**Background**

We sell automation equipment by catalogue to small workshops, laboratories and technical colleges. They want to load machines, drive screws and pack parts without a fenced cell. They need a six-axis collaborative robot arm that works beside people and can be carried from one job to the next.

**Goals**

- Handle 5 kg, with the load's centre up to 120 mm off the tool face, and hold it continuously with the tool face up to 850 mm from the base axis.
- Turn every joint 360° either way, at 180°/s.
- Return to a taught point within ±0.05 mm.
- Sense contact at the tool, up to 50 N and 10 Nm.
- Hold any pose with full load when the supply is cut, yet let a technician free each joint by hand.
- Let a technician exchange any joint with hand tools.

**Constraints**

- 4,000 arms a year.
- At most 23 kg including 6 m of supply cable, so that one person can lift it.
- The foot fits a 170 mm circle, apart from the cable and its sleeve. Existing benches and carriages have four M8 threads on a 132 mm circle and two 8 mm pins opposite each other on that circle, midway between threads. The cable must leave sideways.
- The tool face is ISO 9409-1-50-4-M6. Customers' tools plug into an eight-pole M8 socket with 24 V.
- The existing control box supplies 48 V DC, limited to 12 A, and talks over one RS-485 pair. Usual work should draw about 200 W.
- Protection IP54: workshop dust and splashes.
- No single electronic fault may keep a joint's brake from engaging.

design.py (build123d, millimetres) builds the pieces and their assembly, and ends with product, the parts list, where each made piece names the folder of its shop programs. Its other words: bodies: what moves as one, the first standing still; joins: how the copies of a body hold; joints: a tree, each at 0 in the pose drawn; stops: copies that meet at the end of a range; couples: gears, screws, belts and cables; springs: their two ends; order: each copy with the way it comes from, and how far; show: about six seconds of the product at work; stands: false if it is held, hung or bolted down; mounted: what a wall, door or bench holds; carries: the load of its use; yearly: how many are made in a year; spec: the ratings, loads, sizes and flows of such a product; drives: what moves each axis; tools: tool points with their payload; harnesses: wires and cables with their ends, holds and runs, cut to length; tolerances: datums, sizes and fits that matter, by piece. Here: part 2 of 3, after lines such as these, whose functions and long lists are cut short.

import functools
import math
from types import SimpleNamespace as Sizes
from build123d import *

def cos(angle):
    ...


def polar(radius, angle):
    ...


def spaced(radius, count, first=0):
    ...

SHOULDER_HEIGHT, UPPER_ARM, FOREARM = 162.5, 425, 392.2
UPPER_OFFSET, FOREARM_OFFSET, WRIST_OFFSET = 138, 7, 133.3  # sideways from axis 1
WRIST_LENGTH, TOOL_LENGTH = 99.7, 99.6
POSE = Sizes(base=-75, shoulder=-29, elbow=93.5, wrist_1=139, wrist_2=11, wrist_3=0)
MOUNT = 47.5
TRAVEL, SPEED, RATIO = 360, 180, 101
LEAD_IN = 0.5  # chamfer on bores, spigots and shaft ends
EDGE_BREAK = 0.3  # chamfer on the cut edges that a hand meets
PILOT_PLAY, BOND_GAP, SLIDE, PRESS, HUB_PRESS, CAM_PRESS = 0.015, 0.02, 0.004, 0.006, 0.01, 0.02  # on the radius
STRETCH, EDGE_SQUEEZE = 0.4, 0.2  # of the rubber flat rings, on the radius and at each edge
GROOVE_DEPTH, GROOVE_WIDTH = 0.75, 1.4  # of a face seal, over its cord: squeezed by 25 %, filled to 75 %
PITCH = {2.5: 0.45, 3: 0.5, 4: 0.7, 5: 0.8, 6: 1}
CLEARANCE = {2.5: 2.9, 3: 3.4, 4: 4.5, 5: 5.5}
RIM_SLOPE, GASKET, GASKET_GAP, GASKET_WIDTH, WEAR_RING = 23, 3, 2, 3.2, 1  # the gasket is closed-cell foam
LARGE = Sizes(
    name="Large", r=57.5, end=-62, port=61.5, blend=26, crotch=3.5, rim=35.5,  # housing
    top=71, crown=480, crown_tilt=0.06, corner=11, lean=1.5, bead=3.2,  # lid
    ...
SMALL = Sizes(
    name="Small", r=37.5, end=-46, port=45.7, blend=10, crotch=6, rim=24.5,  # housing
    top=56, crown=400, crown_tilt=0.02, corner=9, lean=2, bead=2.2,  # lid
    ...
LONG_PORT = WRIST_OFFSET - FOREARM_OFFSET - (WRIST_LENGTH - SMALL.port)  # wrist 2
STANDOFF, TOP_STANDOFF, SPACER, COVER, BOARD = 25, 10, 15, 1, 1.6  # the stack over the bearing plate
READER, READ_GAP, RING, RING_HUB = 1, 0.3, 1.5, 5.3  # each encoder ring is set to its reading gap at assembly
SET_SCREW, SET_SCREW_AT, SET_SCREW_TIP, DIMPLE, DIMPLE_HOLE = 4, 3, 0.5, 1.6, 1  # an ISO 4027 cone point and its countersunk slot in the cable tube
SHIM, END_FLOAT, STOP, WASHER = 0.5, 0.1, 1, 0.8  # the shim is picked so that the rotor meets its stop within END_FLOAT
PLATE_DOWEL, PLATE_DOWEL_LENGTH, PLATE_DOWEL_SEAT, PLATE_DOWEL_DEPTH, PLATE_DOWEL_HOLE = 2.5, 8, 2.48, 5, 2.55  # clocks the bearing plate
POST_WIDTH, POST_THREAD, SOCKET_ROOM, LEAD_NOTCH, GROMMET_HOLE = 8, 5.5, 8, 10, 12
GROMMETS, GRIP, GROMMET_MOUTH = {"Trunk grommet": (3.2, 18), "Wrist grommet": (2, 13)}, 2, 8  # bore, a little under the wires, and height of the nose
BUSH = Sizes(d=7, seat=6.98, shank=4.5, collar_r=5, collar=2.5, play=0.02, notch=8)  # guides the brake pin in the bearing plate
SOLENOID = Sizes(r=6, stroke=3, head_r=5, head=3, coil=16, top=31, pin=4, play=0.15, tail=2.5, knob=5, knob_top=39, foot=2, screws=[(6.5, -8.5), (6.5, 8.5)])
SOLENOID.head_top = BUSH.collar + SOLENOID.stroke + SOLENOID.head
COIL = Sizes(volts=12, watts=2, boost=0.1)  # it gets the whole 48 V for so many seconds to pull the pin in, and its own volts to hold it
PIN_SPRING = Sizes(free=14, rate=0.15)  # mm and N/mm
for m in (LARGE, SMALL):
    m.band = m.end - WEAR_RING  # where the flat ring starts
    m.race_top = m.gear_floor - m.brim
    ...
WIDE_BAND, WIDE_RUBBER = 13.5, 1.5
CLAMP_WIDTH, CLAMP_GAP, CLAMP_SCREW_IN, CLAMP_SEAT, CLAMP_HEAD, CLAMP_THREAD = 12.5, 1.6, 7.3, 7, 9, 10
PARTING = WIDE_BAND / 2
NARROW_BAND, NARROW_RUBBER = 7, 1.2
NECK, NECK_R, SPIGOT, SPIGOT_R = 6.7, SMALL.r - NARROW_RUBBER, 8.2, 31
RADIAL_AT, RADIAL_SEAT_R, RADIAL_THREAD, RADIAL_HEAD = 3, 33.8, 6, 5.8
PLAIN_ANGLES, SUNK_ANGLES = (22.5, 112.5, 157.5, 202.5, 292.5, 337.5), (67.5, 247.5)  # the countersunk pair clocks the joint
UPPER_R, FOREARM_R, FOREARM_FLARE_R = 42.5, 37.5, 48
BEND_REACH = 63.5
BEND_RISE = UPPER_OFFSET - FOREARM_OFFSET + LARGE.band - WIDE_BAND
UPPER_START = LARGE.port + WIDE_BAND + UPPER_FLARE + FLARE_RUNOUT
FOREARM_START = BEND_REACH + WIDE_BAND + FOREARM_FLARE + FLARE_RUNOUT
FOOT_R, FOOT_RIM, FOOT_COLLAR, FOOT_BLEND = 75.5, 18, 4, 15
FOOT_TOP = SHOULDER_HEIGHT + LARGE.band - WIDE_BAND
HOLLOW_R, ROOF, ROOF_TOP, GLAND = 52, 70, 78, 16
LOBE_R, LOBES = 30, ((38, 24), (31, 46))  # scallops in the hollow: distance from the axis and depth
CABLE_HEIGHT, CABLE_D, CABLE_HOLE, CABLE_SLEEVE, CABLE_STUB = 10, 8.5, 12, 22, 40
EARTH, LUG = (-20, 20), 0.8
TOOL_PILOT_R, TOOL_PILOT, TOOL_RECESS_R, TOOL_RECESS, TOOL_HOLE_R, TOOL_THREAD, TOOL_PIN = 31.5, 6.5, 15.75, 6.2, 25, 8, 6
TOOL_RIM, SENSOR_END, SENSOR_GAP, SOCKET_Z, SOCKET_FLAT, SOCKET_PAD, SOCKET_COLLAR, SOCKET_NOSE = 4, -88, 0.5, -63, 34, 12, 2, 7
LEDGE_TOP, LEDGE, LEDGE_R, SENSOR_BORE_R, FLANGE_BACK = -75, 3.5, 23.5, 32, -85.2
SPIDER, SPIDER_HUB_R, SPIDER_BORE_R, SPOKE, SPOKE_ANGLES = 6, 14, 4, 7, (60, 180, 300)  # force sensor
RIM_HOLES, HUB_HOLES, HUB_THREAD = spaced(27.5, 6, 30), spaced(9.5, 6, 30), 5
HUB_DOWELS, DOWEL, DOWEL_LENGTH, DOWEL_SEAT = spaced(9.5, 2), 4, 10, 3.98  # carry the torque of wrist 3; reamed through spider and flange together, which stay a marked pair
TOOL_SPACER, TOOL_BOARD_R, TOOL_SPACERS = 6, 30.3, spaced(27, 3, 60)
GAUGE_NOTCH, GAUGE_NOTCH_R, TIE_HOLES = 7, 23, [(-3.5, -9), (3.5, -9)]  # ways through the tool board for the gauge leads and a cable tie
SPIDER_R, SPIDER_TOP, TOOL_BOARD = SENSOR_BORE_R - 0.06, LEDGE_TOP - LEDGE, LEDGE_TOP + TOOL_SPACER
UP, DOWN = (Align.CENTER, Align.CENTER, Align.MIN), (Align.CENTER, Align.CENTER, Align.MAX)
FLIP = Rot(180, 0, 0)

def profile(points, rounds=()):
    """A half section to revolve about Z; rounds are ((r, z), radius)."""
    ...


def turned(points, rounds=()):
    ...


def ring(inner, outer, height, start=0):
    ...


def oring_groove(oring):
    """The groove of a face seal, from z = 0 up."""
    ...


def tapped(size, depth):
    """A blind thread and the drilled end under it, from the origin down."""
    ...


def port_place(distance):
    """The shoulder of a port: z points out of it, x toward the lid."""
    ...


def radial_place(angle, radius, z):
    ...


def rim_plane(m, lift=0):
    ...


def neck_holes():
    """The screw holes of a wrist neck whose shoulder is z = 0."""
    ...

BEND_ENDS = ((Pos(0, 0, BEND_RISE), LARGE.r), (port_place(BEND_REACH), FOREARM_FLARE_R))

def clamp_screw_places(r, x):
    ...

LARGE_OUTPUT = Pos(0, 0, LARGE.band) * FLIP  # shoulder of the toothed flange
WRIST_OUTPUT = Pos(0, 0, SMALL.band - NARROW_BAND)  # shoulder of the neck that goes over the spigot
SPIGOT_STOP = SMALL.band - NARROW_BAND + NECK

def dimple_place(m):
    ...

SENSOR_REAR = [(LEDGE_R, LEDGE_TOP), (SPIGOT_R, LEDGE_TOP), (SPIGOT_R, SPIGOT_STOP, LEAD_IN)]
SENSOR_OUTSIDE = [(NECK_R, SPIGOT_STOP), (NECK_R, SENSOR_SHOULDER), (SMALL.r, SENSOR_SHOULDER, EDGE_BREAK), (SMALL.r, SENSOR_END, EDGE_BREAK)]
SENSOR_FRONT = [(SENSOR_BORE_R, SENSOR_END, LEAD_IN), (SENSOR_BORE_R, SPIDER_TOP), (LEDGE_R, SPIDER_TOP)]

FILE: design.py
def make_sensor_housing():
    with BuildPart() as body:
        revolve(profile(SENSOR_REAR + SENSOR_OUTSIDE + SENSOR_FRONT), Axis.Z)
        with Locations(WRIST_OUTPUT):
            add(neck_holes(), mode=Mode.SUBTRACT)
        with Locations(radial_place(0, SOCKET_FLAT, SOCKET_Z)):
            Box(SOCKET_PAD, SMALL.r, 5, align=UP, mode=Mode.SUBTRACT)
            Cylinder(4, 7, align=DOWN, mode=Mode.SUBTRACT)  # M8 x 0.5 for the tool connector
        with Locations(*[(x, y, LEDGE_TOP) for x, y in RIM_HOLES]):
            Cylinder(CLEARANCE[3] / 2, LEDGE, align=DOWN, mode=Mode.SUBTRACT)
        with Locations(*[(x, y, LEDGE_TOP) for x, y in TOOL_SPACERS]):
            Cylinder(2.5 / 2, LEDGE, align=DOWN, mode=Mode.SUBTRACT)
    return body.part


WINDOW_R, WINDOW = (SPIDER_HUB_R + LEDGE_R) / 2, LEDGE_R - SPIDER_HUB_R
WINDOW_START = math.degrees(math.asin((SPOKE + WINDOW) / 2 / WINDOW_R))
SPIDER_OUTLINE = [(SPIDER_BORE_R, -SPIDER), (SPIDER_R, -SPIDER), (SPIDER_R, 0, LEAD_IN), (SPIDER_BORE_R, 0)]


def make_sensor_spider():
    """Three gauged spokes carry the tool flange."""
    with BuildPart() as spider:
        revolve(profile(SPIDER_OUTLINE), Axis.Z)
        with BuildSketch():
            for angle in SPOKE_ANGLES:
                SlotArc(Edge.make_circle(WINDOW_R, start_angle=angle + WINDOW_START, end_angle=angle + 120 - WINDOW_START), WINDOW)
        extrude(amount=-SPIDER, mode=Mode.SUBTRACT)
        with Locations(*RIM_HOLES):
            Hole(3 / 2)
        with Locations(*HUB_HOLES):
            Hole(CLEARANCE[3] / 2)
        with Locations(*HUB_DOWELS):
            Hole(DOWEL / 2)
    return spider.part


ORING, ORING_CORD, ORING_R, SEAL_GROOVE = 61, 1.5, 31.4, 2  # seals the gap over which the sensor flexes
SEAL_GROOVE_R, SEAL_LAND_R, SEAL_Z = 2 * ORING_R - SENSOR_BORE_R, SENSOR_BORE_R - 0.2, SENSOR_END + 1.2
TOOL_FRONT = [(TOOL_PILOT_R - 0.01, -TOOL_LENGTH, LEAD_IN), (TOOL_PILOT_R - 0.01, TOOL_PILOT - TOOL_LENGTH), (SMALL.r, TOOL_PILOT - TOOL_LENGTH), (SMALL.r, SENSOR_END - SENSOR_GAP, EDGE_BREAK)]
TOOL_BLENDS = [(TOOL_FRONT[2], TOOL_RIM)]
TOOL_BACK = [(SEAL_LAND_R, SENSOR_END - SENSOR_GAP), (SEAL_LAND_R, FLANGE_BACK, 0.3), (SPIDER_HUB_R, FLANGE_BACK), (SPIDER_HUB_R, SPIDER_TOP - SPIDER),
             (SPIDER_BORE_R - PILOT_PLAY, SPIDER_TOP - SPIDER), (SPIDER_BORE_R - PILOT_PLAY, SPIDER_TOP - SPIDER / 2, LEAD_IN), (0, SPIDER_TOP - SPIDER / 2)]
TOOL_WELL = [(0, TOOL_RECESS - TOOL_LENGTH), (TOOL_RECESS_R, TOOL_RECESS - TOOL_LENGTH), (TOOL_RECESS_R, -TOOL_LENGTH, LEAD_IN)]
TOOL_HOLES, TOOL_PIN_HOLE = spaced(TOOL_HOLE_R, 4, 45), (TOOL_HOLE_R, 0)


def make_tool_flange():
    with BuildPart() as flange:
        revolve(profile(TOOL_WELL + TOOL_FRONT + TOOL_BACK, TOOL_BLENDS), Axis.Z)
        add(ring(SEAL_GROOVE_R, SENSOR_BORE_R, SEAL_GROOVE, SEAL_Z - SEAL_GROOVE / 2), mode=Mode.SUBTRACT)
        with Locations(*[Pos(x, y, -TOOL_LENGTH) * FLIP for x, y in TOOL_HOLES]):
            add(tapped(6, TOOL_THREAD), mode=Mode.SUBTRACT)
        with Locations((*TOOL_PIN_HOLE, -TOOL_LENGTH)):
            Cylinder(TOOL_PIN / 2, TOOL_RECESS, align=UP, mode=Mode.SUBTRACT)
        with Locations(*[(x, y, -TOOL_LENGTH) for x, y in (*TOOL_HOLES, TOOL_PIN_HOLE)]):
            Cone(TOOL_PIN / 2 + LEAD_IN, TOOL_PIN / 2 - LEAD_IN, 2 * LEAD_IN, align=UP, mode=Mode.SUBTRACT)
        with Locations(*[(x, y, SPIDER_TOP - SPIDER) for x, y in HUB_HOLES]):
            add(tapped(3, HUB_THREAD), mode=Mode.SUBTRACT)
        with Locations(*[(x, y, SPIDER_TOP - SPIDER) for x, y in HUB_DOWELS]):
            Cylinder(DOWEL_SEAT / 2, DOWEL_LENGTH / 2, align=DOWN, mode=Mode.SUBTRACT)
    return flange.part


def make_tool_board():
    with BuildPart() as board:
        with BuildSketch():
            Circle(TOOL_BOARD_R)
            SlotCenterPoint((0, TOOL_BOARD_R), (0, GAUGE_NOTCH_R), GAUGE_NOTCH, mode=Mode.SUBTRACT)
        extrude(amount=BOARD)
        with Locations(*TOOL_SPACERS, *TIE_HOLES):
            Hole(2.7 / 2)
    return board.part


# ================================================================ bought parts
def raceway(radius, z, depth):
    return [(radius, z + depth), (radius + depth, z), (radius, z - depth)]


def drilled_ring(inner, outer, low, high, holes, hole, track=()):
    with BuildPart() as body:
        revolve(profile([(inner, low), (outer, low, 0.3), (outer, high, 0.3), (inner, high), *track]), Axis.Z)
        with Locations(*[(x, y, high) for x, y in holes]):
            Hole(hole / 2)
    return body.part


def make_flexspline(m):
    with BuildPart() as hat:
        revolve(profile([(m.flex_r - 0.6, m.cam_end), (m.flex_r, m.cam_end), (m.flex_r, m.gear_floor - 1.2), (m.race_r + 1, m.gear_floor - 1.2), (m.race_r + 1, m.race_top),
                         (m.gear_r - PILOT_PLAY, m.race_top), (m.gear_r - PILOT_PLAY, m.gear_floor, 0.3), (m.race_r + 1, m.gear_floor), (m.race_r + 1, m.gear_floor - 0.6),
                         (m.flex_r - 0.6, m.gear_floor - 0.6)]), Axis.Z)
        with Locations(*[(x, y, m.gear_floor) for x, y in m.gear_holes]):
            Hole(CLEARANCE[m.gear_thread] / 2)
        with Locations(Pos(0, 0, m.gear_floor) * FLIP):
            add(oring_groove(m.brim_oring), mode=Mode.SUBTRACT)
    return hat.part


def make_rigid_ring(m):
    with BuildPart() as spline:
        add(drilled_ring(m.flex_r + 0.2, m.spline_r, m.spline_end, m.spline_top, m.output_holes, CLEARANCE[3]))
        with Locations((0, 0, m.cam_end)):
            Cylinder(m.pilot_r, m.spline, align=DOWN, mode=Mode.SUBTRACT)
        with Locations(Pos(0, 0, m.spline_end), Pos(0, 0, m.spline_top) * FLIP):
            add(oring_groove(m.spline_oring), mode=Mode.SUBTRACT)
    return spline.part


def make_wave_generator(m):
    with BuildPart() as cam:
        with BuildSketch(Plane.XY.offset(m.cam_end)):
            Ellipse(m.flex_r - 0.7, m.flex_r - 1.3)
        extrude(amount=m.spline_top - m.cam_end)
        with Locations((0, 0, m.cam_top)):
            Cylinder(m.journal_r + 3, m.cam_top - m.cam_end, align=DOWN)
            Hole(m.stub_r)
    return cam.part


def make_outer_race(m):
    with BuildPart() as race:
        add(drilled_ring(m.race_r + 0.05, m.gear_r - PILOT_PLAY, m.race_end, m.race_top, m.gear_holes, CLEARANCE[m.gear_thread],
                         raceway(m.race_r + 0.05, m.race_top - m.race / 2, m.race / 6)))
        with Locations(Pos(0, 0, m.race_top) * FLIP):
            add(oring_groove(m.brim_oring), mode=Mode.SUBTRACT)
    return race.part


def make_inner_race(m):
    """Its ground rim centres the gear's rigid ring."""
    rim, pilot = m.spline_top - 2.5, m.spline_r + 0.01
    with BuildPart() as race:
        revolve(profile([(m.flex_r + 1, m.spline_top), (m.flex_r + 1, m.race_top), (m.race_r, m.race_top), *raceway(m.race_r, m.race_top - m.race / 2, m.race / 6),
                         (m.race_r, rim), (pilot, rim, 0.3), (pilot, m.spline_top)]), Axis.Z)
        with Locations(*[(x, y, m.spline_top) for x, y in m.output_holes]):
            Cylinder(1.5, 7, align=UP, mode=Mode.SUBTRACT)
    return race.part


def make_stator(m):
    (low, high), inner, outer = m.stack, m.gap_r + 2, m.stator_r - 2
    return turned([(m.gap_r + 0.5, low), (inner, low), (inner, low - m.winding, 1), (outer, low - m.winding, 1), (outer, low), (m.stator_r - BOND_GAP, low),
                   (m.stator_r - BOND_GAP, high), (outer, high), (outer, high + m.winding, 1), (inner, high + m.winding, 1), (inner, high), (m.gap_r + 0.5, high)])


def make_rotor(m):
    return ring(m.waist_r, m.gap_r, m.stack[1] - m.stack[0], m.stack[0])


def bearing_ring(bore, outside, width, outer):
    track = bore + 0.32 * (outside - bore)
    seat, track = (outside, track + 0.05) if outer else (bore, track)
    return turned([(track, 0), (seat, 0, 0.3), (seat, width, 0.3), (track, width), *raceway(track, width / 2, (outside - bore) / 4.5)])


def make_bearing_ring(m, outer):
    return bearing_ring(m.journal_r, m.bearing_r, m.bearing, outer)


def make_tube_bearing_ring(m, outer):
    return bearing_ring(m.tube_journal_r, m.tube_bearing_r, m.tube_bearing, outer)


def make_lip_seal(shaft, seat, width):
    return turned([(shaft + 1, 0), (seat, 0, 0.3), (seat, width), (seat - 1, width), (seat - 1, 1), (shaft + 1.6, 1), (shaft + 0.8, width - 0.5), (shaft, width - 0.5), (shaft, width - 1)])


def make_wave_spring(inner, outer, room, strip, waves, turns):
    lead = (strip + 0.01) * (turns > 1)
    rise = (room + 0.2 - strip - lead * (turns - 1 / waves)) / 2
    angles = [10 * k for k in range(36 * turns)]
    rims = [Edge.make_spline([(*polar(r, a), rise * (1 - cos(waves * a)) + lead * a / 360 - 0.12) for a in angles]) for r in (inner, outer)]
    with BuildPart() as spring:
        add(Solid.extrude(Face.make_surface_from_curves(*rims), (0, 0, strip)))
    return spring.part


def make_bearing_spring(m):
    return make_wave_spring(m.shim_r, m.bearing_r - STOP - 0.2, m.spring, *m.bearing_wave)


def make_brake_spring(m):
    """Its turns lie crest to crest, which makes it soft: 0.2 of wear or tolerance changes the slip torque by a tenth or so."""
    strip, waves, turns = m.brake_wave
    halves, layer = round(2 * waves), (m.brake_spring + 0.2) / turns
    peaks = [k // halves * layer + k % 2 * (layer - strip - 0.02) - 0.09 for k in range(halves * turns)]
    path = [((k + t) * 180 / waves, low + (high - low) * (1 - cos(180 * t)) / 2) for k, (low, high) in enumerate(zip(peaks, peaks[1:])) for t in (0, 0.25, 0.5, 0.75)]
    rims = [Edge.make_spline([(*polar(r, a), z) for a, z in path], parameters=[a for a, z in path]) for r in (m.stub_r + 0.1, m.washer_r - 0.2)]
    with BuildPart() as spring:
        add(Solid.extrude(Face.make_surface_from_curves(*rims), (0, 0, strip)))
    return spring.part


def make_circlip(m):
    with BuildPart() as clip:
        add(ring(m.groove_r, m.stub_r + 2.5, m.circlip))
        with Locations((m.stub_r, 0)):
            Box(8, 2, 4, mode=Mode.SUBTRACT)
    return clip.part


def make_output_ring(m):
    """It slides down the cable tube onto a feeler foil on its reader. The cone point of a set screw clocks it and clamps it there, and lets it come off when the board is changed."""
    bore, hub = m.tube_journal_r, m.tube_journal_r + SET_SCREW
    with BuildPart() as body:
        revolve(profile([(bore, 0, 0.3), (m.ring_r, 0), (m.ring_r, RING), (hub, RING), (hub, RING_HUB), (bore, RING_HUB)]), Axis.Z)
        with Locations(radial_place(0, 0, SET_SCREW_AT)):
            Cylinder(2 / 2, m.ring_r + 1, align=UP, mode=Mode.SUBTRACT)
    return body.part


def make_set_screw():
    with BuildPart() as screw:
        revolve(profile([(0, -SET_SCREW), (2 / 2, -SET_SCREW, (2 - SET_SCREW_TIP) / 2), (2 / 2, 0), (0, 0)]), Axis.Z)
        with BuildSketch():
            RegularPolygon(0.9 / 2, 6, major_radius=False)
        extrude(amount=-1.5, mode=Mode.SUBTRACT)
    return screw.part


def make_dowel(size, length):
    return turned([(0, 0), (size / 2, 0, size / 10), (size / 2, length, size / 10), (0, length)])


def make_encoder_reader():
    with BuildPart() as chip:
        Box(5, 5, READER, align=UP)
    return chip.part


def make_solenoid():
    """Its foot is centred by the collar of the pin's bush. The bush takes the star's blow, so the plunger has play in the coil."""
    s = SOLENOID
    with BuildPart() as frame:
        with Locations((s.screws[0][0] / 2, 0)):
            Box(s.screws[0][0] + 6, 23, s.foot, align=UP)
        with Locations((s.r + 0.5, 0)):
            Box(2, 10, s.top, align=UP)
        with Locations((0, 0, s.coil)):
            Cylinder(s.r, s.top - s.coil, align=UP)
        Cylinder(BUSH.collar_r + BUSH.play, s.foot, align=UP, mode=Mode.SUBTRACT)
        Cylinder(s.pin / 2 + s.play, s.top - 4, align=UP, mode=Mode.SUBTRACT)
        Cylinder(s.tail / 2 + 2 * s.play, s.top, align=UP, mode=Mode.SUBTRACT)
        with Locations(*s.screws):
            Hole(CLEARANCE[2.5] / 2)
    return frame.part


def make_pin_bush():
    b, bore = BUSH, SOLENOID.pin / 2
    return turned([(bore, -b.shank), (b.d / 2, -b.shank, 0.3), (b.d / 2, 0), (b.collar_r, 0), (b.collar_r, b.collar, 0.3), (bore, b.collar, 0.3)])


def make_brake_pin():
    """The solenoid's plunger, pulled in: the spokes pass its stem, which never leaves the bush. Dropped, its head stands on the bush in their way.
    With the lid off, the knob on its tail releases the brake by hand."""
    s, r = SOLENOID, SOLENOID.pin / 2 - BUSH.play
    end, head = s.stroke - BUSH.shank, s.head_top - s.head
    return turned([(0, end), (r, end, 0.3), (r, head), (s.head_r, head, 0.2), (s.head_r, s.head_top, 0.2), (r, s.head_top), (r, s.top - 4), (s.tail / 2, s.top - 4),
                   (s.tail / 2, s.knob_top - 2), (s.knob / 2, s.knob_top - 2), (s.knob / 2, s.knob_top, 0.3), (0, s.knob_top)])


def make_pin_spring():
    return ring(SOLENOID.pin / 2 + 0.3, SOLENOID.pin / 2 + 0.7, SOLENOID.coil - SOLENOID.head_top)


def make_grommet(bore, nose, hole=GROMMET_HOLE, wall=COVER, mouth=GROMMET_MOUTH):
    inner, groove, lip, tip = bore / 2, hole / 2, hole / 2 + 1.5, wall + nose
    return turned([(mouth / 2, -1), (lip, -1, 0.5), (lip, 0), (groove, 0), (groove, wall), (lip, wall), (lip, wall + 2, 0.5), (groove, wall + 2),
                   (inner + 1.2, tip, 0.3), (inner, tip), (inner, tip - GRIP)])


def make_standoff(size, length, stud, depth):
    with BuildPart() as post:
        with BuildSketch():
            RegularPolygon(size / 2 + 1, 6, major_radius=False, rotation=30)
        extrude(amount=length)
        Cylinder(size / 2, stud, align=DOWN)
        with Locations((0, 0, length)):
            Cylinder(size / 2, depth, align=DOWN, mode=Mode.SUBTRACT)
    return post.part


def make_screw(size, length, head, height, key, sunk=False):
    top = 0 if sunk else height
    crest = [(size / 2, (size - head) / 2), (head / 2, 0)] if sunk else [(size / 2, 0), (head / 2, 0), (head / 2, height, size / 10)]
    with BuildPart() as screw:
        revolve(profile([(0, -length), (size / 2, -length, size / 8), *crest, (0, top)]), Axis.Z)
        with BuildSketch(Plane.XY.offset(top)):
            RegularPolygon(key / 2, 6, major_radius=False)
        extrude(amount=-0.55 * height, mode=Mode.SUBTRACT)
    return screw.part


def make_gland():
    with BuildPart() as gland:
        revolve(profile([(0, -8), (GLAND / 2, -8), (GLAND / 2, 0), (7.6, 0), (7.6, 5.5), (10.6, 5.5), (10.6, 19), (7.6, 25), (0, 25)]), Axis.Z)
        with BuildSketch():
            RegularPolygon(9.5, 6, major_radius=False)
        extrude(amount=3.5)
        Hole(CABLE_D / 2)
    return gland.part


def make_tool_socket():
    with BuildPart() as socket:
        revolve(profile([(0, -6), (4, -6), (4, 0), (5, 0), (5, SOCKET_COLLAR, 0.3), (4, SOCKET_COLLAR), (4, SOCKET_NOSE, 0.4), (0, SOCKET_NOSE)]), Axis.Z)
        with Locations(*[(x, y, SOCKET_NOSE) for x, y in ((0, 0), *spaced(2, 7))]):
            Cylinder(0.4, 4, align=DOWN, mode=Mode.SUBTRACT)
    return socket.part


def make_socket_cap():
    """Seals the socket while no tool is plugged in; it screws on the M8 x 1 of IEC 61076-2-104."""
    crest = (5.2, SOCKET_NOSE + 2)
    return turned([(4, SOCKET_COLLAR), (crest[0], SOCKET_COLLAR), crest, (0, crest[1]), (0, SOCKET_NOSE + 0.5), (4, SOCKET_NOSE + 0.5)], [(crest, 1.5)])


def make_gauge_foil():
    with BuildPart() as foil:
        with BuildSketch():
            Circle(SPIDER_HUB_R + 2.5)
            with PolarLocations(WINDOW_R, 3, SPOKE_ANGLES[0]):
                Rectangle(8, SPOKE - 0.5)
            Circle(SPIDER_HUB_R - 1, mode=Mode.SUBTRACT)
        extrude(amount=0.3)
    return foil.part


def make_oring(bore, cord):
    with BuildPart() as seal:
        Torus((bore + cord) / 2, cord / 2)
    return seal.part


def make_sensor_seal():
    return make_oring(2 * ORING_R - ORING_CORD, ORING_CORD)


# ================================================================ frames of the links
NEXT_WRIST = Rot(0, -90, 0) * FLIP  # the next module's port looks back along this one's axis
FOOT_AT = Pos(0, 0, MOUNT) * Rot(0, 0, -90 - POSE.base)
BASE_AT = Pos(0, 0, MOUNT + SHOULDER_HEIGHT) * Rot(0, 0, 90)
SHOULDER_AT = Pos(0, UPPER_OFFSET, MOUNT + SHOULDER_HEIGHT) * Rot(-90, 0, 0) * Rot(0, 0, POSE.shoulder)
ELBOW_AT = SHOULDER_AT * Pos(UPPER_ARM, 0, 0) * Rot(0, 0, 180)
BEND_AT = ELBOW_AT * Rot(0, 0, 180 + POSE.elbow) * Pos(0, 0, FOREARM_OFFSET - UPPER_OFFSET)
WRIST_1_AT = BEND_AT * Pos(FOREARM, 0, 0) * Rot(0, 180, 0)
WRIST_1_OUT = WRIST_1_AT * Rot(0, 0, -90 - POSE.wrist_1)
WRIST_2_AT = WRIST_1_OUT * Pos(0, 0, FOREARM_OFFSET - WRIST_OFFSET) * NEXT_WRIST
WRIST_2_OUT = WRIST_2_AT * Rot(0, 0, -POSE.wrist_2)
WRIST_3_AT = WRIST_2_OUT * Pos(0, 0, -WRIST_LENGTH) * NEXT_WRIST
TOOL_AT = WRIST_3_AT * Rot(0, 0, 180 - POSE.wrist_3)

# The shoulders of the flanges with hollows, and of the wrist necks.
FOOT_JOINT, BASE_PORT = FOOT_AT * Pos(0, 0, FOOT_TOP), BASE_AT * port_place(LARGE.port)
SHOULDER_PORT, ELBOW_PORT = SHOULDER_AT * port_place(LARGE.port), ELBOW_AT * port_place(LARGE.port)
BEND_IN, BEND_OUT = (BEND_AT * place for place, r in BEND_ENDS)
WRIST_1_PORT, WRIST_2_PORT, WRIST_3_PORT = WRIST_1_AT * port_place(SMALL.port), WRIST_2_AT * port_place(LONG_PORT), WRIST_3_AT * port_place(SMALL.port)
TOOL_NECK = TOOL_AT * WRIST_OUTPUT
ACROSS = Pos(0, 0, WIDE_BAND) * FLIP  # from a flange with hollows to its toothed mate


def point(frame, x=0, y=0, z=0):
    return list((frame * Pos(x, y, z)).position)


def way(frame, x=0, y=0, z=0):
    return list((frame * Pos(x, y, z)).position - frame.position)


# ================================================================ copies, joins and order of assembly
PLACES, BODIES = {}, {"foot": []}
JOINS, JOINTS, ROTOR_JOINTS, COUPLES, DRIVES, STOPS, SPRINGS = [], [], [], [], [], [], []


def copy_of(piece, body, place):
    """Enters one more copy of a piece and gives its name."""
    PLACES.setdefault(piece, []).append(place)
    BODIES.setdefault(body, []).append(f"{piece}-{len(PLACES[piece])}")
    return BODIES[body][-1]


def put(names, frame=None, x=0, z=0):
    """A step of the order: the copies come from so far away along the frame's x or z."""
    step = {"put": [names] if isinstance(names, str) else names}
    if frame is not None:
        travel = abs(x + z)
        step.update({"from": way(frame, x / travel, 0, z / travel), "travel": travel})
    return step

def module(name, m, at, case, output, mate, shell=None, grommet="Wrist grommet", turns_itself=False):
    """A joint module at its frame. case and output are bodies; mate is the shoulder that its output flange joins."""
    rotor, plunger = f"{name} rotor", f"{name} brake pin"
    out = mate * (ACROSS * LARGE_OUTPUT.inverse() if m is LARGE else WRIST_OUTPUT.inverse())

    def one(piece, body, z=0, turn=Location()):
        return copy_of(f"{m.name} {piece}", body, (out if body == output else at) * Pos(0, 0, z) * turn)

    def several(piece, body, holes, z, turn=Location()):
        return [copy_of(piece, body, (out if body == output else at) * Pos(x, y, z) * Rot(0, 0, math.degrees(math.atan2(y, x))) * turn) for x, y in holes]

    c = Sizes(name=name, m=m, at=at, out=out)
    c.housing = copy_of(shell or f"{m.name} housing", case, at)
    c.stator, magnets, shaft = one("stator", case), one("rotor", rotor), one("rotor shaft", rotor)
    front, rear = ([one("bearing inner ring", rotor, z), one("bearing outer ring", case, z)] for z in (m.front_bearing, m.rear_bearing))
    motor_seal, flange_seal = one("motor seal", case, m.boss_end + m.seal, FLIP), one("flange seal", output, m.seal_floor)
    shim, preload, c.plate = one("bearing shim", case, m.shim_top - SHIM), one("bearing wave spring", case, m.shim_top), one("bearing plate", case)
    dowel = copy_of("Plate dowel", case, at * Pos(*m.dowel, m.sleeve_top - PLATE_DOWEL_DEPTH))
    standoffs = several("Long standoff", case, m.posts, m.plate_top)
    cam, hat, spline = one("wave generator", rotor), one("flexspline", case), one("rigid ring", output)
    races = [one("outer race", case), one("inner race", output)]
    gear_screws = several("Screw M4x30" if m is LARGE else "Screw M3x20", case, m.gear_holes, m.race_end, FLIP)
    brim_seals = [one("brim O-ring", case, z - GROOVE_DEPTH * m.brim_oring[1] / 2) for z in (m.gear_floor, m.race_top)]
    spline_seals = [one("spline O-ring", output, z + side * GROOVE_DEPTH * m.spline_oring[1] / 2) for z, side in ((m.spline_top, -1), (m.spline_end, 1))]
    keyed = at * Rot(0, 0, m.key_angle)  # the set screw looks out between the headers, over the low side of the rim
    c.flange, tube = one("output flange", output), copy_of(f"{m.name} cable tube", output, keyed * Pos(0, 0, m.tube_end))
    flange_screws = several("Screw M3x20", output, m.output_holes, m.flange_seat, FLIP)
    wear_ring = one("wear ring", output, m.end)  # the flat ring turns it and presses it on the housing
    washers = [one("friction washer", rotor, z) for z in (m.star_seat - WASHER, m.star_seat + m.star)]
    plates = [one("clutch plate", rotor, z) for z in (m.brake, m.pressure_plate, m.clip - m.clutch_plate)]
    star = one("brake star", f"{name} brake star", m.star_seat, Rot(0, 0, m.brake_angle))
    brake_spring, clip = one("brake wave spring", rotor, m.brake + m.clutch_plate), one("circlip", rotor, m.clip)
    coil_at = at * m.solenoid
    bush, c.solenoid, pin = copy_of("Pin bush", case, coil_at), copy_of("Brake solenoid", case, coil_at), copy_of("Brake pin", plunger, coil_at)
    pin_spring = copy_of("Pin spring", case, coil_at * Pos(0, 0, SOLENOID.head_top))
    coil_screws = several("Screw M2.5x5", case, m.solenoid_holes, m.plate_top + SOLENOID.foot)
    hub, motor_ring = one("encoder hub", rotor), one("motor encoder ring", rotor, m.motor_ring)
    steady = [one("tube bearing inner ring", output, m.tube_bearing_seat), one("tube bearing outer ring", rotor, m.tube_bearing_seat)]
    output_ring = copy_of(f"{m.name} output encoder ring", output, keyed * Pos(0, 0, m.output_ring))
    screw_at = keyed * Pos(0, 0, m.tube_end) * dimple_place(m) * Pos(0, 0, SET_SCREW - (DIMPLE - SET_SCREW_TIP) / 2)
    set_screw = copy_of("Set screw", output, screw_at)
    spacers, c.board = several("Board spacer", case, m.spacers, m.plate_top), one("drive board", case, m.board)
    c.spacer = spacers[0]
    readers = [copy_of("Encoder reader", case, at * Pos(0, -m.reader_r, z)) for z in (m.board - READER, m.board + BOARD)]
    board_screws = several("Screw M2.5x5", case, m.spacers, m.board + BOARD)
    c.cover, c.grommet = one("cover plate", case, m.cover), copy_of(grommet, case, at * Pos(0, 0, m.cover))
    c.grip = m.cover + COVER + GROMMETS[grommet][1] - GRIP / 2
    tops = several("Lid standoff", case, m.posts, m.cover + COVER)
    seal, c.lid = one("gasket", case, 0, rim_plane(m, (GASKET_GAP - GASKET) / 2).location), one("lid", case)
    lid_screws = several(f"{m.name} lid screw", case, m.posts, m.lid_seat)

    JOINS.extend([[c.stator, c.housing, "glue"], [magnets, shaft, "glue"], [cam, shaft, "press"], [front[0], shaft, "press"], [rear[0], shaft, "press"],
                  [motor_seal, c.housing, "press"], [flange_seal, c.flange, "press"], [tube, c.flange, "press"], [dowel, c.housing, "press"], [bush, c.plate, "press"],
                  [hub, shaft, "press"], [hub, shaft, "glue"], [steady[1], hub, "press"], [motor_ring, hub, "glue"], *[[reader, c.board, "solder"] for reader in readers]])
    angle, axis = getattr(POSE, name.replace(" ", "_")), {"at": point(at), "axis": way(at, z=1 if m is LARGE else -1)}
    on, moves = (output, case) if turns_itself else (case, output)
    # The rated travel; the elbow is usable only to about 160 degrees from straight, as the wrist then meets the base
    JOINTS.append({"name": name, "type": "hinge", "on": on, "moves": moves, **axis, "range": [-TRAVEL - angle, TRAVEL - angle]})
    ROTOR_JOINTS.append({"name": rotor, "type": "hinge", "on": case, "moves": rotor, **axis})
    ROTOR_JOINTS.append({"name": f"{name} brake", "type": "slide", "on": case, "moves": plunger, "at": point(coil_at), "axis": way(at, z=-1),
                         "range": [0, SOLENOID.stroke], "holds_by": [c.solenoid, pin]})  # held in only while the coil is fed
    # When the pin catches the star, the rotor slips on between the friction washers until it stands.
    ROTOR_JOINTS.append({"name": f"{name} brake slip", "type": "hinge", "on": rotor, "moves": f"{name} brake star", **axis, "holds_by": [washers[1], star]})
    STOPS.extend({"joint": f"{name} brake", "at": end, "between": [pin, stop]} for end, stop in ((0, c.solenoid), (SOLENOID.stroke, bush)))
    SPRINGS.append({"copy": pin_spring, "from": [plunger, point(coil_at, z=SOLENOID.head_top)], "to": [case, point(coil_at, z=SOLENOID.coil)]})
    COUPLES.append({"follows": rotor, "drive": name, "ratio": -RATIO if turns_itself else RATIO, "between": [cam, hat if turns_itself else spline], "unit": True})
    DRIVES.append({"joint": name, "by": [c.stator, magnets], "rated": m.rated, "peak": m.peak, "speed": SPEED, "brake": True})

    def above(*names):
        return [put(n, at, z=120) for n in names]

    def below(*names):
        return [put(n, at, z=-130) for n in names]

    c.steps = [
        {"group": rotor, "steps": [put(shaft), *above(magnets, rear), *below(front)]},
        {"group": f"{name} output", "steps": [put(c.flange), *above(flange_seal, tube)]},
        {"group": f"{name} board", "steps": [put(c.board), *below(readers[0]), *above(readers[1])]},
        {"group": f"{name} hub", "steps": [put(hub), *above(steady)]},
        {"group": f"{name} plate", "steps": [put(c.plate), *above(bush)]},
        # Grease keeps the O-rings in their grooves.
        {"group": f"{name} flexspline", "steps": [put(hat), *above(brim_seals[0])]},
        {"group": f"{name} output bearing", "steps": [put(races), *above(brim_seals[1])]},
        {"group": f"{name} rigid ring", "steps": [put(spline), *above(spline_seals[0]), *below(spline_seals[1])]},
        # Both splines are meshed while round; the cam then enters by the toothed end, with the shaft backed up from the lid side.
        # The brake's slip torque is measured before the encoder hub is bonded over it.
        # A gauge that stands on the board spacers holds the motor's ring at its height while the epoxy sets.
        {"group": f"{name} module", "steps": [
            put(c.housing), *above(dowel, c.stator, f"@{rotor}", shim, preload, f"@{name} plate", standoffs),
            *below(motor_seal, f"@{name} flexspline", f"@{name} output bearing", gear_screws, f"@{name} rigid ring", cam, f"@{name} output", flange_screws, wear_ring),
            *above(plates[0], brake_spring, plates[1], washers[0], star, washers[1], plates[2], clip, f"@{name} hub", [c.solenoid, pin, pin_spring], coil_screws,
                   spacers, motor_ring, f"@{name} board", board_screws, output_ring), put(set_screw, screw_at, z=12), *above(c.cover, tops)]}]
    c.closing = [put(c.grommet, at, z=5), *[put(n, at, z=60) for n in (seal, c.lid, lid_screws)]]  # the slit grommet goes round the wires once their plugs are through
    return c


def clamp(size, r, at, body, flanges):
    """Two clamp halves and their screws round a pair of flanges, and the flat ring over them."""
    middle = at * Pos(0, 0, PARTING) * Rot(0, 0, 90)
    cap, saddle = copy_of(f"{size} clamp cap", body, middle), copy_of(f"{size} clamp saddle", body, middle * Rot(0, 0, 180))
    screws = [copy_of("Clamp screw", body, middle * place) for place in clamp_screw_places(r, CLAMP_SEAT)]
    band = copy_of(f"{size} flat ring", body, at * Pos(0, 0, -EDGE_SQUEEZE))
    JOINS.extend([cap, flange, "clamp"] for flange in flanges)  # cap and saddle wedge the flanges alike
    return [put(saddle, middle, x=-70), put(cap, middle, x=70), put(screws, middle, x=70), put(band, at, z=-WIDE_BAND)]  # the ring waits, stretched, beside its seat


def screw_on(at, body):
    """The radial screws of a wrist connection, countersunk ones first, and the flat ring over them."""
    places = [("Sunk wrist screw", at * radial_place(a, NECK_R - 0.15, RADIAL_AT)) for a in SUNK_ANGLES]
    places += [("Wrist screw", at * radial_place(a, RADIAL_SEAT_R, RADIAL_AT)) for a in PLAIN_ANGLES]
    band = copy_of("Small flat ring", body, at * Pos(0, 0, -EDGE_SQUEEZE))
    return [*[put(copy_of(piece, body, place), place, z=15) for piece, place in places], put(band, at, z=-NARROW_BAND)]


FOOT_WALL_R = LOBES[0][0] + LOBE_R - 1  # inside of the wall that the cable leaves by
foot = copy_of("Foot", "foot", FOOT_AT)
gland = copy_of("Cable gland", "foot", FOOT_AT * Pos(0, 0, ROOF) * FLIP)
foot_grommet = copy_of("Cable grommet", "foot", FOOT_AT * radial_place(0, FOOT_WALL_R, CABLE_HEIGHT))
earth_screw = copy_of("Screw M4x8", "foot", FOOT_AT * Pos(*EARTH, ROOF_TOP + LUG))

base = module("base", LARGE, BASE_AT, "shoulder link", "foot", FOOT_JOINT, grommet="Trunk grommet", turns_itself=True)
shoulder = module("shoulder", LARGE, SHOULDER_AT, "upper arm", "shoulder link", BASE_PORT, grommet="Trunk grommet", turns_itself=True)
elbow = module("elbow", LARGE, ELBOW_AT, "upper arm", "forearm", BEND_IN)
wrist_1 = module("wrist 1", SMALL, WRIST_1_AT, "forearm", "first wrist link", WRIST_2_PORT)
wrist_2 = module("wrist 2", SMALL, WRIST_2_AT, "first wrist link", "second wrist link", WRIST_3_PORT, shell="Long housing")
wrist_3 = module("wrist 3", SMALL, WRIST_3_AT, "second wrist link", "tool", TOOL_NECK)
MODULES = (base, shoulder, elbow, wrist_1, wrist_2, wrist_3)

upper_flares = [copy_of("Upper flare", "upper arm", port * ACROSS) for port in (SHOULDER_PORT, ELBOW_PORT)]
upper_tube = copy_of("Upper tube", "upper arm", SHOULDER_AT * port_place(UPPER_START))
bend = copy_of("Elbow bend", "forearm", BEND_AT)
forearm_flare = copy_of("Forearm flare", "forearm", BEND_OUT * ACROSS)
forearm_tube = copy_of("Forearm tube", "forearm", BEND_AT * port_place(FOREARM_START))
adapter = copy_of("Wrist adapter", "forearm", WRIST_1_PORT)
JOINS.extend([*[[end, upper_tube, "weld"] for end in upper_flares], *[[end, forearm_tube, "weld"] for end in (forearm_flare, adapter)]])


def on_tool(piece, z=0, holes=((0, 0),)):
    return [copy_of(piece, "tool", TOOL_AT * Pos(x, y, z)) for x, y in holes]


SOCKET_AT = TOOL_AT * radial_place(0, SOCKET_FLAT, SOCKET_Z)
dowels = on_tool("Dowel", SPIDER_TOP - SPIDER - DOWEL_LENGTH / 2, HUB_DOWELS)
JOINS.extend([["Gauge foil-1", "Sensor spider-1", "glue"], *[[dowel, "Tool flange-1", "press"] for dowel in dowels]])
SENSOR_STEPS = [
    {"group": "sensing flange", "steps": [put(on_tool("Tool flange")), *[put(names, TOOL_AT, z=30) for names in (
        on_tool("Sensor seal", SEAL_Z), dowels, on_tool("Sensor spider", SPIDER_TOP), on_tool("Screw M3x10", SPIDER_TOP, HUB_HOLES), on_tool("Gauge foil", SPIDER_TOP))]]},
    {"group": "sensor", "steps": [put(on_tool("Sensor housing")), put("@sensing flange", TOOL_AT, z=-30), *[put(names, TOOL_AT, z=50) for names in (
        on_tool("Screw M3x8", LEDGE_TOP, RIM_HOLES), on_tool("Tool board spacer", LEDGE_TOP, TOOL_SPACERS), on_tool("Tool board", TOOL_BOARD),
        on_tool("Screw M2.5x5", TOOL_BOARD + BOARD, TOOL_SPACERS))], *[put(copy_of(piece, "tool", SOCKET_AT), SOCKET_AT, z=20) for piece in ("Tool socket", "Socket cap")]]}]

ORDER = [
    *[step for c in MODULES for step in c.steps], *SENSOR_STEPS,
    {"group": "upper tube", "steps": [put(upper_tube), put(upper_flares[0], SHOULDER_PORT, z=-30), put(upper_flares[1], ELBOW_PORT, z=-30)]},
    {"group": "forearm tube", "steps": [put(forearm_tube), put(forearm_flare, BEND_OUT, z=-30), put(adapter, WRIST_1_PORT, z=-30)]},
    put(foot), put(gland, FOOT_AT, z=-90), put(foot_grommet, FOOT_AT, x=20), put(earth_screw, FOOT_AT, z=30),
    put("@base module", FOOT_JOINT, z=30), *clamp("Large", LARGE.r, FOOT_JOINT, "foot", (foot, base.flange)),
    put("@shoulder module", BASE_PORT, z=30), *clamp("Large", LARGE.r, BASE_PORT, "shoulder link", (base.housing, shoulder.flange)),
    put("@upper tube", SHOULDER_PORT, z=30), *clamp("Large", LARGE.r, SHOULDER_PORT, "upper arm", (shoulder.housing, upper_flares[0])),
    put("@elbow module", ELBOW_PORT, z=-30), *clamp("Large", LARGE.r, ELBOW_PORT, "upper arm", (elbow.housing, upper_flares[1])),
    put(bend, BEND_IN, z=-30), *clamp("Large", LARGE.r, BEND_IN, "forearm", (bend, elbow.flange)),
    put("@forearm tube", BEND_OUT, z=30), *clamp("Forearm", FOREARM_FLARE_R, BEND_OUT, "forearm", (bend, forearm_flare)),
    put("@wrist 1 module", WRIST_1_PORT, z=-30), *screw_on(WRIST_1_PORT, "forearm"),
    put("@wrist 2 module", WRIST_2_PORT, z=-30), *screw_on(WRIST_2_PORT, "first wrist link"),
    put("@wrist 3 module", WRIST_3_PORT, z=-30), *screw_on(WRIST_3_PORT, "second wrist link"),
    put("@sensor", TOOL_NECK, z=-30), *screw_on(TOOL_NECK, "tool"),
    *[step for c in MODULES for step in c.closing]]

# ================================================================ wiring
# Rails. +48 V comes from the control box, which holds the dump load and limits it to 12 A (570 W; 4.2 A at usual work), through the base cable, whose 6 m lose 5 % at most.
# It goes on from board to board: to the elbow in AWG16 and XT30 plugs (15 A), and from the elbow's 4 A fuse (F2, J7) through the wrists in AWG22 and AWG24 (5 A at least).
# Where the trunk twists, in base and shoulder, each pole is two loose AWG20 instead: they bear 2550 degrees a metre, and have 163 and 143 along the axis for their 360 degrees.
# Behind a 0.75 A fuse (F1), each board makes its own +5 V (0.6 A, encoders) and +3.3 V (0.15 A, processors and bus); the tool board also +24 V (0.6 A) for the M8 socket.
# Each motor hangs on the inverter of its joint's board by its leads (J3): the large ones take 17.9 A for seconds through an MR30, the small ones 4 A through a Nano-Fit.
# Each brake solenoid hangs behind F1 between two switches (J6), one for each of the board's two processors: one feeds it (+48V_AUX), the other closes its return (BRAKE).
# It takes 0.67 A while it pulls in; one of the switches then chops at a quarter, and it holds on 0.17 A.
# Both encoder readers of a joint are soldered to its board. The gauges reach the tool board's converter, which is set to 150 N and 25 Nm, by their leads (J3).
# One RS-485 pair links all seven boards to the control box, whose stop button slows the arm and cuts the 48 V: the brake pins then drop into their stars.
HARNESSES = []
POLES = {"XT30": ("GND", "+48V"), "Nano-Fit": ("+48V", "GND"), "JST PH": ("+48V", "GND")}  # from pin 1 on; an XT30 is marked minus at pin 1 and plus at pin 2
HEAVY_WIRE, TWIST_WIRE, MEDIUM_WIRE, FINE_WIRE, BUS_WIRE = (f"AWG{gauge} PTFE flex" for gauge in (16, 20, 22, 24, 28))
SIGNAL_WIRE, TRUNK_AMPS, WRIST_AMPS = "AWG28 PTFE", 12, 4
COLOURS = {"+48V": "red", "GND": "black", "BUS_A": "white", "BUS_B": "blue", "PE": "green-yellow"}
# The wires under a lid: free length, then the places in the module's frame that they are led along; and where each pair lies in the tie
LARGE.ways = Sizes(motor=(88, (49, 0, 20), (50, 0, 55), (46, 0, 63)), brake=(44, (-41, 8, 58), (-38, 18, 52)),
                   J1=(54, (7, -2, 66), (32, -11, 64)), J4=(62, (2, -5, 66), (19, -32, 58)), J7=(52, (-5, -2, 64), (-30, -17, 60)),
                   J2=(56, (48.5, 19, 38), (49, 16, 58), (45, 14, 65)), J5=(64, (46, 23, 38), (39, 25, 54), (26, 35, 55)),
                   tie=Sizes(power=(45.3, 21.6, 26.5), bus=(45, 25, 26.5)))
SMALL.ways = Sizes(motor=(66, (32, 0, 10), (31, 0, 40), (27, 0, 47)), brake=(34, (-17, 20, 48), (-23, 12, 44)),
                   J1=(34, (4, -1, 52), (17, -7, 50)), J4=(42, (-1, -4, 52), (2, -23, 45)),
                   J2=(44, (30, 12, 29), (29, 10, 44), (25, 9, 47)), J5=(60, (27.5, 17, 27), (24, 17, 42), (7, 22, 43)),
                   tie=Sizes(power=(24.5, 17, 18), bus=(24.5, 19.5, 18)))
# The pairs of the upper arm: their tie on the cover plate and its direction, the way from it to the plug, and the way up to it from the port
ON_COVER = Sizes(power=Sizes(tie=(26, 26, 47.2), along=(-1, -1, 0), ref="J2", to_plug=(44, (19, 19, 54), (29, 14, 64)), from_port=[(50, 18, 12), (48.5, 19, 38), (42, 27, 48)]),
                 bus=Sizes(tie=(4, 30.5, 46), along=(-1, 0, 0), ref="J5", to_plug=(50, (-3, 32, 52), (12, 36, 56)), from_port=[(48, 22, 12), (46, 23, 37), (37, 25, 41), (26, 29, 42), (17, 32, 47)]))
IN_GROMMET, IN_TUBE, BESIDE = Sizes(power=0.5, bus=-0.8), Sizes(power=0.3, bus=-2), {"power": -1, "bus": 1}


def led(frame, length, *places):
    return [length, *(point(frame, *place) for place in places)]


def lead(copy, frame, at, out, pitch):
    return {"on": copy, "by": "lead", "at": point(frame, *at), "out": way(frame, *out), "row": way(frame, y=1), "pitch": pitch}


def branch(ends, holds=(), runs=()):
    return Sizes(ends=ends, holds=dict(holds), runs=list(runs))


def run_of(pair, via):
    """The bus pair is twisted; the power wires lie loose, so that each takes a joint's twist by itself."""
    return {"via": via, "cover": "twisted"} if pair == "bus" else via


def plug(c, pair, name, ref, hold, run=None, **words):
    """One end of a pair, and the run to it from its hold."""
    return branch({name: {"board": c.board, "ref": ref, "keyed": "by length; like sockets are in parallel", **words}}, {f"{name} hold": {"along": way(c.at, z=1), **hold}},
                  [run_of(pair, [f"{name} hold", *led(c.at, *(run or getattr(c.m.ways, ref))), name])])


def up_tube(c, pair):
    return [point(c.at, y=getattr(IN_TUBE, pair), z=z) for z in (c.m.end, 0, c.m.board)]


def tube_side(c, pair, name, **words):
    """Up the cable tube and through the cover plate with the plug on; the grommet then grips the wires just under the lid, so that they twist over the whole height."""
    ref = "J4" if pair == "bus" else "J7" if c is elbow else "J1"
    return plug(c, pair, name, ref, {"by": c.grommet, "after": c.grommet, "at": point(c.at, y=getattr(IN_GROMMET, pair), z=c.grip)}, **words)


def port_side(c, pair, name):
    """In by the port, tied to a board spacer, and on past the board's flat."""
    return plug(c, pair, name, "J5" if pair == "bus" else "J2", {"tie": c.spacer, "after": c.spacer, "at": point(c.at, *getattr(c.m.ways.tie, pair))})


def lid_side(c, pair):
    """In by the port and past the board's flat with the plug on; plugged and tied from the open lid side once both modules are on the link."""
    w = getattr(ON_COVER, pair)
    return plug(c, pair, c.name, w.ref, {"tie": c.cover, "at": point(c.at, *w.tie), "along": way(c.at, *w.along)}, w.to_plug)


def tool_side(pair, name):
    """Tied to the tool board, so that no twist or pull reaches the plug."""
    ref, x = "J4" if pair == "bus" else "J1", BESIDE[pair]
    tie = {"tie": "Tool board-1", "after": "Tool board-1", "at": point(TOOL_AT, x, TIE_HOLES[0][1], TOOL_BOARD + BOARD + 1.5), "along": way(TOOL_AT, y=1)}
    return branch({name: {"board": "Tool board-1", "ref": ref, "after": "Tool board-1"}}, {f"{name} hold": tie}, [run_of(pair, [f"{name} hold", 10, name])])


def cores(nets, size, amps, parallel=1):
    """The wires of a plug, from its pin 1 on; so many in parallel share a pin."""
    return [Sizes(net=net, pin=pin, kind=f"{size} {COLOURS[net]}", amps=amps / parallel) for pin, net in enumerate(nets, 1) for _ in range(parallel)]


def between(start, end, wires):
    return [[w.net, f"{start}.{w.pin}", f"{end}.{w.pin}", w.kind, w.amps] for w in wires]


def harness(name, after, branches, runs, wires, **more):
    HARNESSES.append({"name": name, "after": after, "ends": {k: v for b in branches for k, v in b.ends.items()},
                      "holds": {k: v for b in branches for k, v in b.holds.items()}, "runs": runs + [run for b in branches for run in b.runs], "wires": wires, **more})


def leads(name, laid_after, unit, board, ref, run, size, amps, colours, **words):
    """The wires that a bought unit comes with, in one plug."""
    harness(name, laid_after, [branch({"unit": unit, "plug": {"board": board, "ref": ref, **words}})], [["unit", *run, "plug"]],
            [[net, f"unit.{k}", f"plug.{k}", f"{size} {colour}", amps] for k, (net, colour) in enumerate(colours.items(), 1)])


for c in MODULES:
    m = c.m
    leads(f"{c.name} motor leads", c.stator, lead(c.stator, c.at, (m.stator_r - 2, 0, m.stack[1] + m.winding / 3), (1, 0, 0), 2.5), c.board, "J3",
          led(c.at, *m.ways.motor), *((HEAVY_WIRE, 11.9) if m is LARGE else (MEDIUM_WIRE, 1.95)), {"U": "yellow", "V": "green", "W": "blue"}, after=f"@{c.name} board")
    leads(f"{c.name} brake leads", f"@{c.name} board", lead(c.solenoid, c.at * m.solenoid, (SOLENOID.r - 1, 0, SOLENOID.top), (0, 0, 1), 1.5), c.board, "J6",
          led(c.at, *m.ways.brake), SIGNAL_WIRE, round(COIL.watts / COIL.volts, 2), {"+48V_AUX": "red", "BRAKE": "blue"})
leads("socket leads", "Tool socket-1", lead("Tool socket-1", SOCKET_AT, (0, 0, -6), (0, 0, -1), 0.9), "Tool board-1", "J2", [14], SIGNAL_WIRE, 0.6,
      {"AI0": "white", "AI1": "brown", "DI1": "green", "DI0": "yellow", "+24V": "grey", "DO1": "pink", "DO0": "blue", "GND": "red"}, fitted_in_place=True)  # the housing does not pass the socket's thread
# The gauge leads stand up along the bore while the board goes in, lie in its notch, and are plugged into its top.
GAUGES_AT = TOOL_AT * Rot(0, 0, 90)
leads("gauge leads", "Tool board-1", lead("Gauge foil-1", GAUGES_AT, (SPIDER_HUB_R + 1, 0, SPIDER_TOP + 0.7), (1, 0, 0.6), 0.7), "Tool board-1", "J3",
      led(GAUGES_AT, 36, (GAUGE_NOTCH_R, 0, TOOL_BOARD), (18, 0, TOOL_BOARD + 11)), "AWG32 PTFE", 0.02, {"+3V3": "red", **{f"G{k}": ("white", "green")[k % 2] for k in range(12)}, "GND": "black"})

BUS, TRUNK, TWISTING_TRUNK = cores(("BUS_A", "BUS_B"), BUS_WIRE, 0.05), cores(POLES["XT30"], HEAVY_WIRE, TRUNK_AMPS), cores(POLES["XT30"], TWIST_WIRE, TRUNK_AMPS, 2)
CORES = dict(enumerate([(end, w) for end, wires in (("power", TWISTING_TRUNK), ("bus", BUS), ("earth", cores(["PE"], HEAVY_WIRE, 0))) for w in wires], 1))
IN_FOOT = branch({"box": {"by": "open", "at": point(FOOT_AT, FOOT_R + CABLE_STUB, 0, CABLE_HEIGHT), "out": way(FOOT_AT, x=-1)},
                  "jacket": {"by": "strip", "at": point(FOOT_AT, z=ROOF - 10), "along": [0, 0, 1]},
                  "earth": {"on": earth_screw, "by": "ring M4", "at": point(FOOT_AT, *EARTH, ROOF_TOP), "out": way(FOOT_AT, y=-1), "row": [0, 0, 1],
                            "after": earth_screw, "fitted_in_place": True}},
                 {"gland": {"by": gland, "at": point(FOOT_AT, z=ROOF - 19), "along": [0, 0, 1]}},
                 [["box", *led(FOOT_AT, 141, (FOOT_WALL_R, 0, CABLE_HEIGHT), (38, 0, 9), (11, 0, 20)), "gland", 9, "jacket"], ["jacket", *led(FOOT_AT, 59, (0, 0, ROOF_TOP), (-12, -12, 86)), "earth"]])
IN_WELL = Sizes(power=(168, (-4, -2, FOOT_TOP), (-6, -2, 140)), bus=(166, (5, 1, FOOT_TOP), (7, 1, 140)))
# The base cable gets its XT30 once it is through the gland.
harness("base cable", "@base module", [tube_side(base, "power", "power", fitted_in_place=True), tube_side(base, "bus", "bus"), IN_FOOT],
        [run_of(pair, ["jacket", *led(FOOT_AT, *run), f"{pair} hold"]) for pair, run in vars(IN_WELL).items()],
        [[w.net, f"jacket.{k}", f"{end}.{w.pin}", w.kind, w.amps] for k, (end, w) in CORES.items()],
        cables=[{"kind": "4x0.53 + 2x0.08 + 1x1.35 screened PTFE cable", "d": CABLE_D, "from": "box", "to": "jacket",
                 "cores": [[w.net, str(k), str(k), w.kind, w.amps] for k, (end, w) in CORES.items()]}])

# Each pair is made and tested with both its plugs, and twists in the cable tube of the joint that it crosses. The power pair is threaded first.
ROUND_BEND = [point(BEND_AT, *place) for place in ((BEND_REACH, 0, 0), (12, 0, 16), (0, 0, BEND_RISE))]
IN_PORT = Sizes(power=(189, (47, 20, 8), (46, 8, -1), (55, 0, 0)), bus=(188, (47, 22, 2), (52, 4, -4), (70, 0, -2)))
IN_LONG_PORT = Sizes(power=(171, (31, 14, 6), (33, 4, 0), (45, 0, 0)), bus=(172, (32, 14, 6), (70, 0, 0)))
ALONG_ARM, SERVICE_BOW = 450, 28  # the slack lies in the upper tube, so that either module can be held off its port while the plugs are fed through
IN_UPPER_TUBE = [point(SHOULDER_AT, UPPER_ARM * k / 6, 0, SERVICE_BOW * side) for k, side in enumerate((0, -1, 1, -1, 0), 1)]
for pair in ("power", "bus"):
    for name, crosses, other, after, power, run in (
            ("shoulder", shoulder, base, shoulder, TWISTING_TRUNK, led(BASE_AT, *getattr(IN_PORT, pair))),
            ("forearm", elbow, wrist_1, wrist_1, cores(POLES["Nano-Fit"], MEDIUM_WIRE, WRIST_AMPS), led(WRIST_1_AT, 560, (32, 14, 6), (70, 0, 0)) + ROUND_BEND),
            ("wrist 1", wrist_1, wrist_2, wrist_2, cores(POLES["Nano-Fit"], MEDIUM_WIRE, WRIST_AMPS), led(WRIST_2_AT, *getattr(IN_LONG_PORT, pair))),
            ("wrist 2", wrist_2, wrist_3, wrist_3, cores(POLES["Nano-Fit"], FINE_WIRE, 2.2), led(WRIST_3_AT, 150, (31, 13, 5), (45, 0, 0)))):
        wires = between("port", "tube", BUS if pair == "bus" else power)
        if crosses is elbow and pair == "power":
            wires[0][0] += ">+48V_WRIST"
        harness(f"{name} {pair} pair", f"@{after.name} module", [port_side(other, pair, "port"), tube_side(crosses, pair, "tube")],
                [run_of(pair, ["port hold", *run, *up_tube(crosses, pair), "tube hold"])], wires)
    into_shoulder, into_elbow = ([point(c.at, *place) for place in getattr(ON_COVER, pair).from_port] for c in (shoulder, elbow))
    harness(f"upper arm {pair} pair", "@elbow module", [lid_side(shoulder, pair), lid_side(elbow, pair)],
            [run_of(pair, ["shoulder hold", ALONG_ARM, *into_shoulder[::-1], *IN_UPPER_TUBE, *into_elbow, "elbow hold"])], between("shoulder", "elbow", BUS if pair == "bus" else TRUNK))
    # Wrist 3 has the shortest way. Its steel cable tube screens the bus, so these wires too lie loose in it.
    harness(f"wrist 3 {pair} pair", "@sensor", [tube_side(wrist_3, pair, "tube"), tool_side(pair, "tool")],
            [["tool hold", *led(TOOL_AT, 120, *[(BESIDE[pair], 0, z) for z in (SPIGOT_STOP - SPIGOT, 0)]), "tube hold"]],
            between("tube", "tool", BUS if pair == "bus" else cores(POLES["JST PH"], FINE_WIRE, 0.5)))

# ================================================================ pieces
GREY, BLUE, BRIGHT = "#9a9a9c paint", "#b4d4e6 plastic", "aluminium"
BAR, CAST = "aluminium 6061-T6", "aluminium A356"  # the foundry treats the castings to T6
# Thread, length, stud and depth of the female thread.
STANDOFFS = {"Long standoff": (3, STANDOFF, 8, 7), "Lid standoff": (3, TOP_STANDOFF, 6, 7.3), "Board spacer": (2.5, SPACER, 3, 6), "Tool board spacer": (2.5, TOOL_SPACER, 3, 4.2)}


def made(name, material, finish):
    return {name: {"folder": name.lower().replace(" ", "_"), "material": material, "finish": finish}}


def bought(name, sold_as, grams, finish="steel", material="steel", **more):
    return {name: {"bought": sold_as, "grams": grams, "finish": finish, "material": material, **more}}


def thread(male, size, start, end, at=(0, 0), pitch=None):
    return {"male": male, "d": size, "pitch": pitch or PITCH[size], "from": [*at, start], "to": [*at, end]}


def module_pieces(m, motor, bearing, tube_bearing, tube_material, grams):
    n, g = m.name, Sizes(**grams)
    gear = f"strain wave reducer, hat type, high torque, size {m.gear_size}, 200 and 202 teeth, with O-ring grooves"
    rollers = f"sealed crossed roller bearing for hat gear size {m.gear_size}, {2 * m.gear_r} across, with a {2 * m.spline_r:g} H6 pilot and an O-ring groove"
    nonius = f"axial magnetic nonius encoder ring, {m.pole_pairs} pole pairs, {2 * m.ring_r:g} across"
    return {
        **made(f"{n} housing", CAST, GREY), **made(f"{n} lid", "PC-ABS", BLUE), **made(f"{n} gasket", "foam", "black rubber"),
        **made(f"{n} wear ring", "acetal (POM)", "#d8d8d8 plastic"), **made(f"{n} flat ring", "rubber NBR", "black rubber"),
        **made(f"{n} output flange", "aluminium 7075-T6", BRIGHT), **made(f"{n} cable tube", *tube_material), **made(f"{n} bearing plate", BAR, BRIGHT),
        **made(f"{n} rotor shaft", "alloy steel 42CrMo4", "steel"), **made(f"{n} brake star", "steel C45", "blackened steel"),
        **made(f"{n} encoder hub", "stainless steel 303", "stainless steel"), **made(f"{n} clutch plate", "stainless spring steel 301", "stainless steel"),
        **made(f"{n} cover plate", "stainless steel 430", "stainless steel"), **made(f"{n} drive board", "FR4", "green"),
        **bought(f"{n} stator", motor, g.stator, "copper"), **bought(f"{n} rotor", motor, g.rotor),
        **bought(f"{n} flexspline", gear, g.hat), **bought(f"{n} rigid ring", gear, g.spline), **bought(f"{n} wave generator", gear, g.cam),
        **bought(f"{n} outer race", rollers, g.outer),
        **bought(f"{n} inner race", rollers, g.inner, threads=[thread(False, 3, m.spline_top, m.spline_top + 7, at) for at in m.output_holes]),
        **bought(f"{n} bearing inner ring", bearing, 0.4 * g.bearing), **bought(f"{n} bearing outer ring", bearing, 0.6 * g.bearing),
        **bought(f"{n} tube bearing inner ring", tube_bearing, 0.4 * g.tube_bearing), **bought(f"{n} tube bearing outer ring", tube_bearing, 0.6 * g.tube_bearing),
        **bought(f"{n} bearing shim", f"shim ring {2 * m.shim_r:g}x{2 * m.bearing_r}x{SHIM}, picked in steps of 0.05", g.shim),
        **bought(f"{n} motor seal", f"lip seal NBR {2 * m.journal_r:g}x{2 * m.seal_r:g}x{m.seal}", g.seal, "black rubber", "rubber NBR"),
        **bought(f"{n} flange seal", f"lip seal NBR {2 * m.stub_r:g}x{2 * m.stub_seal_r:g}x{m.seal}", g.seal, "black rubber", "rubber NBR"),
        **{f"{n} {seat} O-ring": {"bought": f"ORING {bore}x{cord}"} for seat, (bore, cord) in (("brim", m.brim_oring), ("spline", m.spline_oring))},
        **bought(f"{n} bearing wave spring", f"nested wave spring for a {2 * m.bearing_r} bore, {m.spring_free} free, {m.preload} N at {m.spring}", g.spring, material="spring steel", flexible=True),
        **bought(f"{n} brake wave spring", f"crest-to-crest wave spring for a {2 * m.stub_r:g} shaft, {m.brake_free} free, {m.brake_force} N at {m.brake_spring}", g.brake_spring,
                 material="spring steel", flexible=True),
        **bought(f"{n} friction washer", f"friction disc {2 * m.stub_r:g}x{2 * m.washer_r:g}x{WASHER}, dry sintered lining on both faces, friction 0.3", g.washer),
        **bought(f"{n} circlip", f"circlip DIN 471 {2 * m.stub_r:g}x{m.circlip}", 1, "blackened steel", "spring steel", flexible=True),
        **bought(f"{n} motor encoder ring", f"{nonius}, {2 * m.collar_r:g} bore", g.ring, "dark grey"),
        **bought(f"{n} output encoder ring", f"{nonius}, {2 * m.tube_journal_r:g} bore, set screw hub", g.hub_ring, "dark grey",
                 threads=[{"male": False, "d": 2, "pitch": 0.4, "from": [m.tube_journal_r + SET_SCREW, 0, SET_SCREW_AT], "to": [m.tube_journal_r, 0, SET_SCREW_AT]}]),
        **bought(f"{n} lid screw", f"Torx screw ISO 14580 M3x{m.lid_screw}, with a DIN 267-28 locking patch", 0.8, "stainless steel", threads=[thread(True, 3, 0, -m.lid_screw)])}


SOLENOID_UNIT = (f"pull solenoid {COIL.volts} V {COIL.watts} W, over-excited at 48 V for {COIL.boost} s, with hardened, collared plunger, hand knob "
                 f"and return spring of {PIN_SPRING.rate} N/mm, {PIN_SPRING.free} mm free, {SOLENOID.stroke} mm stroke")
PIECES = {
    **module_pieces(LARGE, "frameless brushless motor 80x20, 48 V, 1.4 Nm at 11.9 A and 3400 rpm, 2.1 Nm peak, 3900 rpm idle", "ball bearing 6806-2Z 30x42x7", "ball bearing 6704-2Z 20x27x4", (BAR, BRIGHT),
                    dict(stator=460, rotor=218, hat=150, spline=175, cam=215, outer=490, inner=418, bearing=26, tube_bearing=6, seal=4, spring=1.7, brake_spring=4.6, shim=1.4, washer=2.4,
                         ring=15, hub_ring=25)),
